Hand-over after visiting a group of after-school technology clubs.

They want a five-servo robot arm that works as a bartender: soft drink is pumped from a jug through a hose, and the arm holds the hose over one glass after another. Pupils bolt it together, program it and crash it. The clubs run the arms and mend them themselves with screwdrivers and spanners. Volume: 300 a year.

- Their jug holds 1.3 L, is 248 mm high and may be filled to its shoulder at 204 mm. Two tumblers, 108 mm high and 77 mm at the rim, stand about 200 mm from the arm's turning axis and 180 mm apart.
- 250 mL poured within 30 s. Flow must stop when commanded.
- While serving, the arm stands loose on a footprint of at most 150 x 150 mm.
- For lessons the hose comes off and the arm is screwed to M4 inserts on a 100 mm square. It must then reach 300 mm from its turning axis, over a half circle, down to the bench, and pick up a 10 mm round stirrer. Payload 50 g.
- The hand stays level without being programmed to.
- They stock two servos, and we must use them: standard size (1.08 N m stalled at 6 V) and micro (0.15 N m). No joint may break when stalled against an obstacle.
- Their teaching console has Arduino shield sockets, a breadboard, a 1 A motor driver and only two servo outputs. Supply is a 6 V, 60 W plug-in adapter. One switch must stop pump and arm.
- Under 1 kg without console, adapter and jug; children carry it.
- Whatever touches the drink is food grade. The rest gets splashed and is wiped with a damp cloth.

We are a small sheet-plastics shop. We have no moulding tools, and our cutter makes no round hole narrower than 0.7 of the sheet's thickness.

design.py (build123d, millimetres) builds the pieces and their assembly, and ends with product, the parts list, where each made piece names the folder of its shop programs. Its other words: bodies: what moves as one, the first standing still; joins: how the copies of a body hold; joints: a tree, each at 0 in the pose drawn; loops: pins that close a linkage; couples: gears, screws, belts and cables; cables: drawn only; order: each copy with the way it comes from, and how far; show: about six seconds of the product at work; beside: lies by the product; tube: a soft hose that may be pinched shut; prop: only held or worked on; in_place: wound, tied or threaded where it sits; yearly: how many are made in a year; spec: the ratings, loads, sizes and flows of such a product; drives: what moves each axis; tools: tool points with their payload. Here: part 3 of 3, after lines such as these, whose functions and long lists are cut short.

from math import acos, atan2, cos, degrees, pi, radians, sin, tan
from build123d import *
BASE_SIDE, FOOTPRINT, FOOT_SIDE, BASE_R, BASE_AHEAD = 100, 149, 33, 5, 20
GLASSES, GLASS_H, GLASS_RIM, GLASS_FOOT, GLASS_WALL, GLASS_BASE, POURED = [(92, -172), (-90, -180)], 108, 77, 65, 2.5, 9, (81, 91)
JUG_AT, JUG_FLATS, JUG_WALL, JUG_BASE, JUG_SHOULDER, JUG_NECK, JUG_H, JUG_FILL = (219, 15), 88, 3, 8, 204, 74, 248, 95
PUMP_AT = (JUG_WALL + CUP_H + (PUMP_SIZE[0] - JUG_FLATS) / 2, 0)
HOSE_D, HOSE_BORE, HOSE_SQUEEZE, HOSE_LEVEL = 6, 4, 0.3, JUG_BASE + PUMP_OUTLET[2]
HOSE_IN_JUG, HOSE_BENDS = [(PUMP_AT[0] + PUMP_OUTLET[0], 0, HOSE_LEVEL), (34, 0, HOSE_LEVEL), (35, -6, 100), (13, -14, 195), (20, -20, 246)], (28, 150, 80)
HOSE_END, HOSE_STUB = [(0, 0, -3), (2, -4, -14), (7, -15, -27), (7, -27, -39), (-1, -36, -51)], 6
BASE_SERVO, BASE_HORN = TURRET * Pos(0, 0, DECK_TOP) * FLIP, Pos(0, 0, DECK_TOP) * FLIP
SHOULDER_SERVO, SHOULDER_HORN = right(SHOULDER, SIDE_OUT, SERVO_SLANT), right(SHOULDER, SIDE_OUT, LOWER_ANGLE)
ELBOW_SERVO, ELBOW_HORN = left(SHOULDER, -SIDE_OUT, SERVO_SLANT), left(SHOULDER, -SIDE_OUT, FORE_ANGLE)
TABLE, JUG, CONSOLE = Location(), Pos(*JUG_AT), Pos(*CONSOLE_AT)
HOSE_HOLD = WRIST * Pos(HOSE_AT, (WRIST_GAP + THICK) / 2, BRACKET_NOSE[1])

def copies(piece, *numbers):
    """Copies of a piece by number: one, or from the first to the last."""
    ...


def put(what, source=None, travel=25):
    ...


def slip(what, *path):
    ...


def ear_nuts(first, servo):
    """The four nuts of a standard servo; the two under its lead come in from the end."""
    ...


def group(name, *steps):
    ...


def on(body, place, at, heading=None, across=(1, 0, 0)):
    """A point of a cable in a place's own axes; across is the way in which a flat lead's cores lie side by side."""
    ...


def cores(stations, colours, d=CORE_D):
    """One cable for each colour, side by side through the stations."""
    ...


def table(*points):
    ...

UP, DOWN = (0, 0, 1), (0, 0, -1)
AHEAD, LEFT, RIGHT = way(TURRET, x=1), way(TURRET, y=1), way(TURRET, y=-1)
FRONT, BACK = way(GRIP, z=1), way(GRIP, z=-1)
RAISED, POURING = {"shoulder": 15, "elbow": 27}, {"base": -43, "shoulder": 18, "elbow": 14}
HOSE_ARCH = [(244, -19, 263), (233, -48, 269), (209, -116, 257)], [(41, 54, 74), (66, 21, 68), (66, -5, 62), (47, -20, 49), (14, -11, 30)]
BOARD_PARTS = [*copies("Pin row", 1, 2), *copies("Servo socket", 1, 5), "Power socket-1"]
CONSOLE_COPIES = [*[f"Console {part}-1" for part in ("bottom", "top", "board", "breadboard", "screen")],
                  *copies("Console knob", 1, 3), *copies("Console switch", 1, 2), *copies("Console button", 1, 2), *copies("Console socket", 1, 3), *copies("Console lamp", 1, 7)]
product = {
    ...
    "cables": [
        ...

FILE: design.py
        # The hose is one length of stiff tube, which passes about 11 mL a second; the jug may be filled to its shoulder.
        # Between the lid and the tie it is 380 long, of which the far glass takes 365; the rest bows ahead at the near one
        *cores([on("base", JUG, HOSE_IN_JUG[-1], tuple(Vector(HOSE_IN_JUG[-1]) - Vector(HOSE_IN_JUG[-2]))), *table(*HOSE_ARCH[0]),
                *[on("wrist", HOSE_HOLD, at) for at in HOSE_ARCH[1]], on("wrist", HOSE_HOLD, (0, 0, HOSE_STUB), DOWN)], ("black",), HOSE_D),
    ],
    "order": [
        put(copies("Glass", 1, 2)), put(["Drink being poured-1", "Drink poured-1"], UP, GLASS_H),
        group(
            "arm",
            group("hub", put("Bearing disc-1"), put(["Bearing inner ring-1", "Bearing outer ring-1"], UP), put("Centring disc-1", UP),
                  put(copies("Screw M3x16", 1, 4), UP), put(copies("Standoff 20", 1, 4), DOWN)),
            group("foot", put(copies("Foot", 1, 4)), put("Base plate-1", UP)),
            put("Turret plate-1"), put(["Servo case-1", "Servo output-1"], UP, 50), put(copies("Screw M4x16", 1, 4), DOWN), *ear_nuts(1, BASE_SERVO),
            # From here to the base plate the deck is held upside down, so that each piece lies on the last and the driver has a free way.
            # The stack's bolts are drawn up last, when the horn in its nest has centred the deck on the bearing
            put("Cross horn-1", DOWN), put("Screw M3x6-1", DOWN), put("C-ring-1", DOWN), put("@hub", DOWN),
            put("Housing ring-2", DOWN, 40), put("Housing ring-1", DOWN, 40), put("Retaining ring-1", DOWN, 40),
            *[step for k in range(1, 5) for step in (put(f"Screw M3x25-{k}", DOWN, 30), put(f"Nut M3-{k}", UP))],
            put(copies("Stud standoff 30", 5, 8), DOWN), put(copies("Stud standoff 30", 1, 4), DOWN), put("@foot", DOWN), put(copies("Screw M3x8", 1, 4), DOWN),
            put(copies("Nut M3", 5, 8), UP),
            group("left arm plate", put("Lower arm plate-1"), put("Cross horn-2", LEFT), put(copies("Tapping screw long", 1, 4), RIGHT),
                  put(copies("Standoff 10", 1, 2), RIGHT), put(copies("Screw M3x8", 9, 10), LEFT)),
            group("link", put("Levelling link-1"), put("Screw M4x20-1", RIGHT), put("Washer M4-1", LEFT)),
            group("left side", put("Side plate-1"), put(["Servo case-2", "Servo output-2"], LEFT, 50), put(copies("Screw M4x16", 5, 8), RIGHT), *ear_nuts(5, SHOULDER_SERVO),
                  put("@link", RIGHT), put("Lock nut M4-6", LEFT),
                  put("@left arm plate", RIGHT), put("Screw M3x6-2", RIGHT), put("Hub spacer-1", RIGHT), put("Lower arm plate-2", RIGHT), put(copies("Screw M3x8", 11, 12), RIGHT),
                  put(copies("Tie stud standoff", 1, 2), RIGHT), put(copies("Screw M3x8", 5, 6), LEFT), put(copies("Tie standoff", 1, 2), RIGHT)),
            put("@left side", UP, 80), put(copies("Screw M3x12", 1, 2), LEFT),
            group("crank", put("Crank-1"), put("Cross horn-3", RIGHT), put(copies("Tapping screw long", 5, 8), LEFT)),
            group("right side", put("Side plate-2"), put(["Servo case-3", "Servo output-3"], RIGHT, 50), put(copies("Screw M4x16", 9, 12), LEFT), *ear_nuts(9, ELBOW_SERVO),
                  put("@crank", LEFT), put("Screw M3x6-3", LEFT)),
            put("@right side", RIGHT, 40), put(copies("Screw M3x12", 3, 4), RIGHT), put(copies("Screw M3x8", 7, 8), RIGHT),
            put("Triangle-1", UP, 40), put("Screw M4x18-3", RIGHT), put("Lock nut M4-3", LEFT),
            group("tail", put("Forearm plate-2"), put("Drive rod-1", RIGHT), put("Screw M4x18-2", RIGHT), put("Lock nut M4-2", LEFT)),
            group("forearm", put("Forearm plate-1"), put(copies("Standoff 10", 3, 4), RIGHT), put(copies("Screw M3x8", 13, 14), LEFT),
                  put("Wrist sleeve-1", RIGHT), put("@tail", RIGHT), put(copies("Screw M3x8", 15, 16), RIGHT)),
            put("@forearm", AHEAD, 80), put("Screw M4x50-1", RIGHT, 55), put("Lock nut M4-7", LEFT), put("Screw M4x18-1", RIGHT), put("Lock nut M4-1", LEFT),
            group("mount", put("Gripper mount-1"), put("Double horn-1", UP), put(copies("Tapping screw short", 1, 2), DOWN)),
            group("wrist", put("Wrist plate-1"), put(["Micro servo case-1", "Micro servo output-1"], UP, 30), put(copies("Screw M2x12", 1, 2), DOWN), put(copies("Nut M2", 1, 2), UP),
                  put("Wrist bracket-1", LEFT), put("Upper rod-1", RIGHT), put("Screw M4x18-5", RIGHT), put("Lock nut M4-5", LEFT), put("Wrist bracket-2", RIGHT),
                  put("@mount", DOWN), put("Screw M2x5-1", DOWN)),
            put("@wrist", AHEAD, 60), put("Screw M4x45-1", RIGHT, 50), put("Lock nut M4-8", LEFT), put("Screw M4x18-4", RIGHT), put("Lock nut M4-4", LEFT),
            group("claw", put("Gripper link-1"), put("Single horn-1", FRONT), put("Tapping screw short-3", BACK), put("Driven claw-1", BACK), put("Screw M3x14-1", BACK), put("Lock nut M3-1", FRONT)),
            group("gripper", put("Gripper front-1"), put(["Micro servo case-2", "Micro servo output-2"], BACK, 30), put(copies("Screw M2x12", 3, 4), FRONT), put(copies("Nut M2", 3, 4), BACK),
                  put(copies("Stud standoff 15", 1, 2), BACK), put(copies("Nut M3", 9, 10), FRONT), put("Idle claw-1", FRONT), put("@claw", FRONT),
                  put(copies("Screw M4x16", 13, 14), FRONT), put(copies("Lock nut M4", 9, 10), BACK), put("Screw M2x5-2", FRONT)),
            put("@gripper", FRONT, 40), put("Gripper back-1", BACK), put(copies("Screw M3x8", 17, 18), BACK),
            {"put": ["Lead tie-1"], "in_place": "tied"}),
        put("@arm", UP, 40),
        put(CONSOLE_COPIES, UP, 50),
        group("board", put("Servo board-1"), put(copies("Pin row", 1, 2), DOWN), put([*copies("Servo socket", 1, 5), "Power socket-1"], UP), put("Power plug-1", (0, -1, 0), 10)),
        put("@board", UP), put("Adapter-1", UP, 40), put("DC plug-1", (1, 0, 0)), put("Pump socket-1", UP), put("Terminal plug-1", (-1, 0, 0)), put("Motor plug-1", (-1, 0, 0)),
        put(copies("Lead coupling", 1, 3), (0, 1, 1), 10), put(copies("Lead coupling", 4, 5), UP, 40), put(copies("Jumper plug", 1, 5), UP),
        # The hose is pushed on the pump's barb first, and follows the pump in through the neck
        put("Jug-1", UP, 20), slip("Pump-1", (2, 0, 0), (0, 0, JUG_FILL), (-PUMP_AT[0], 0, 0), (0, 0, JUG_H)), {"put": ["Hose in the jug-1"], "in_place": "threaded"},
        put("Hose end-1", AHEAD), {"put": ["Hose tie-1"], "in_place": "tied"}, put("Jug lid-1", UP, 30), {"put": ["Drink in the jug-1"], "in_place": "poured"},
    ],
    "show": [
        {"move": RAISED, "seconds": 0.9},
        {"move": POURING, "seconds": 1.4},
        {"move": POURING, "seconds": 1},
        {"move": {"base": -18, "shoulder": -5, "elbow": 45, "wrist turn": -45, "grip": 40}, "seconds": 1.2},
        {"move": {"base": 0, **RAISED, "wrist turn": 0, "grip": 0}, "seconds": 1},
        {"move": {"shoulder": 0, "elbow": 0}, "seconds": 0.8},
    ],
    "beside": [*CONSOLE_COPIES, "Servo board-1", *BOARD_PARTS, *copies("Jumper plug", 1, 5), "Power plug-1", "Motor plug-1", "DC plug-1", "Adapter-1",
               "Pump socket-1", "Terminal plug-1", "Jug-1", "Jug lid-1", "Pump-1", "Hose in the jug-1", *copies("Glass", 1, 2),
               "Drink in the jug-1", "Drink being poured-1", "Drink poured-1"],
    "spec": {"grams": 900, "volts": 6, "watts": 60, "mates": [["Base plate-1", f"holes {BASE_SIDE}"]],
             "loads": [{"joint": joint, "newton_metres": 1.08} for joint in ("base", "shoulder", "elbow")]},
}
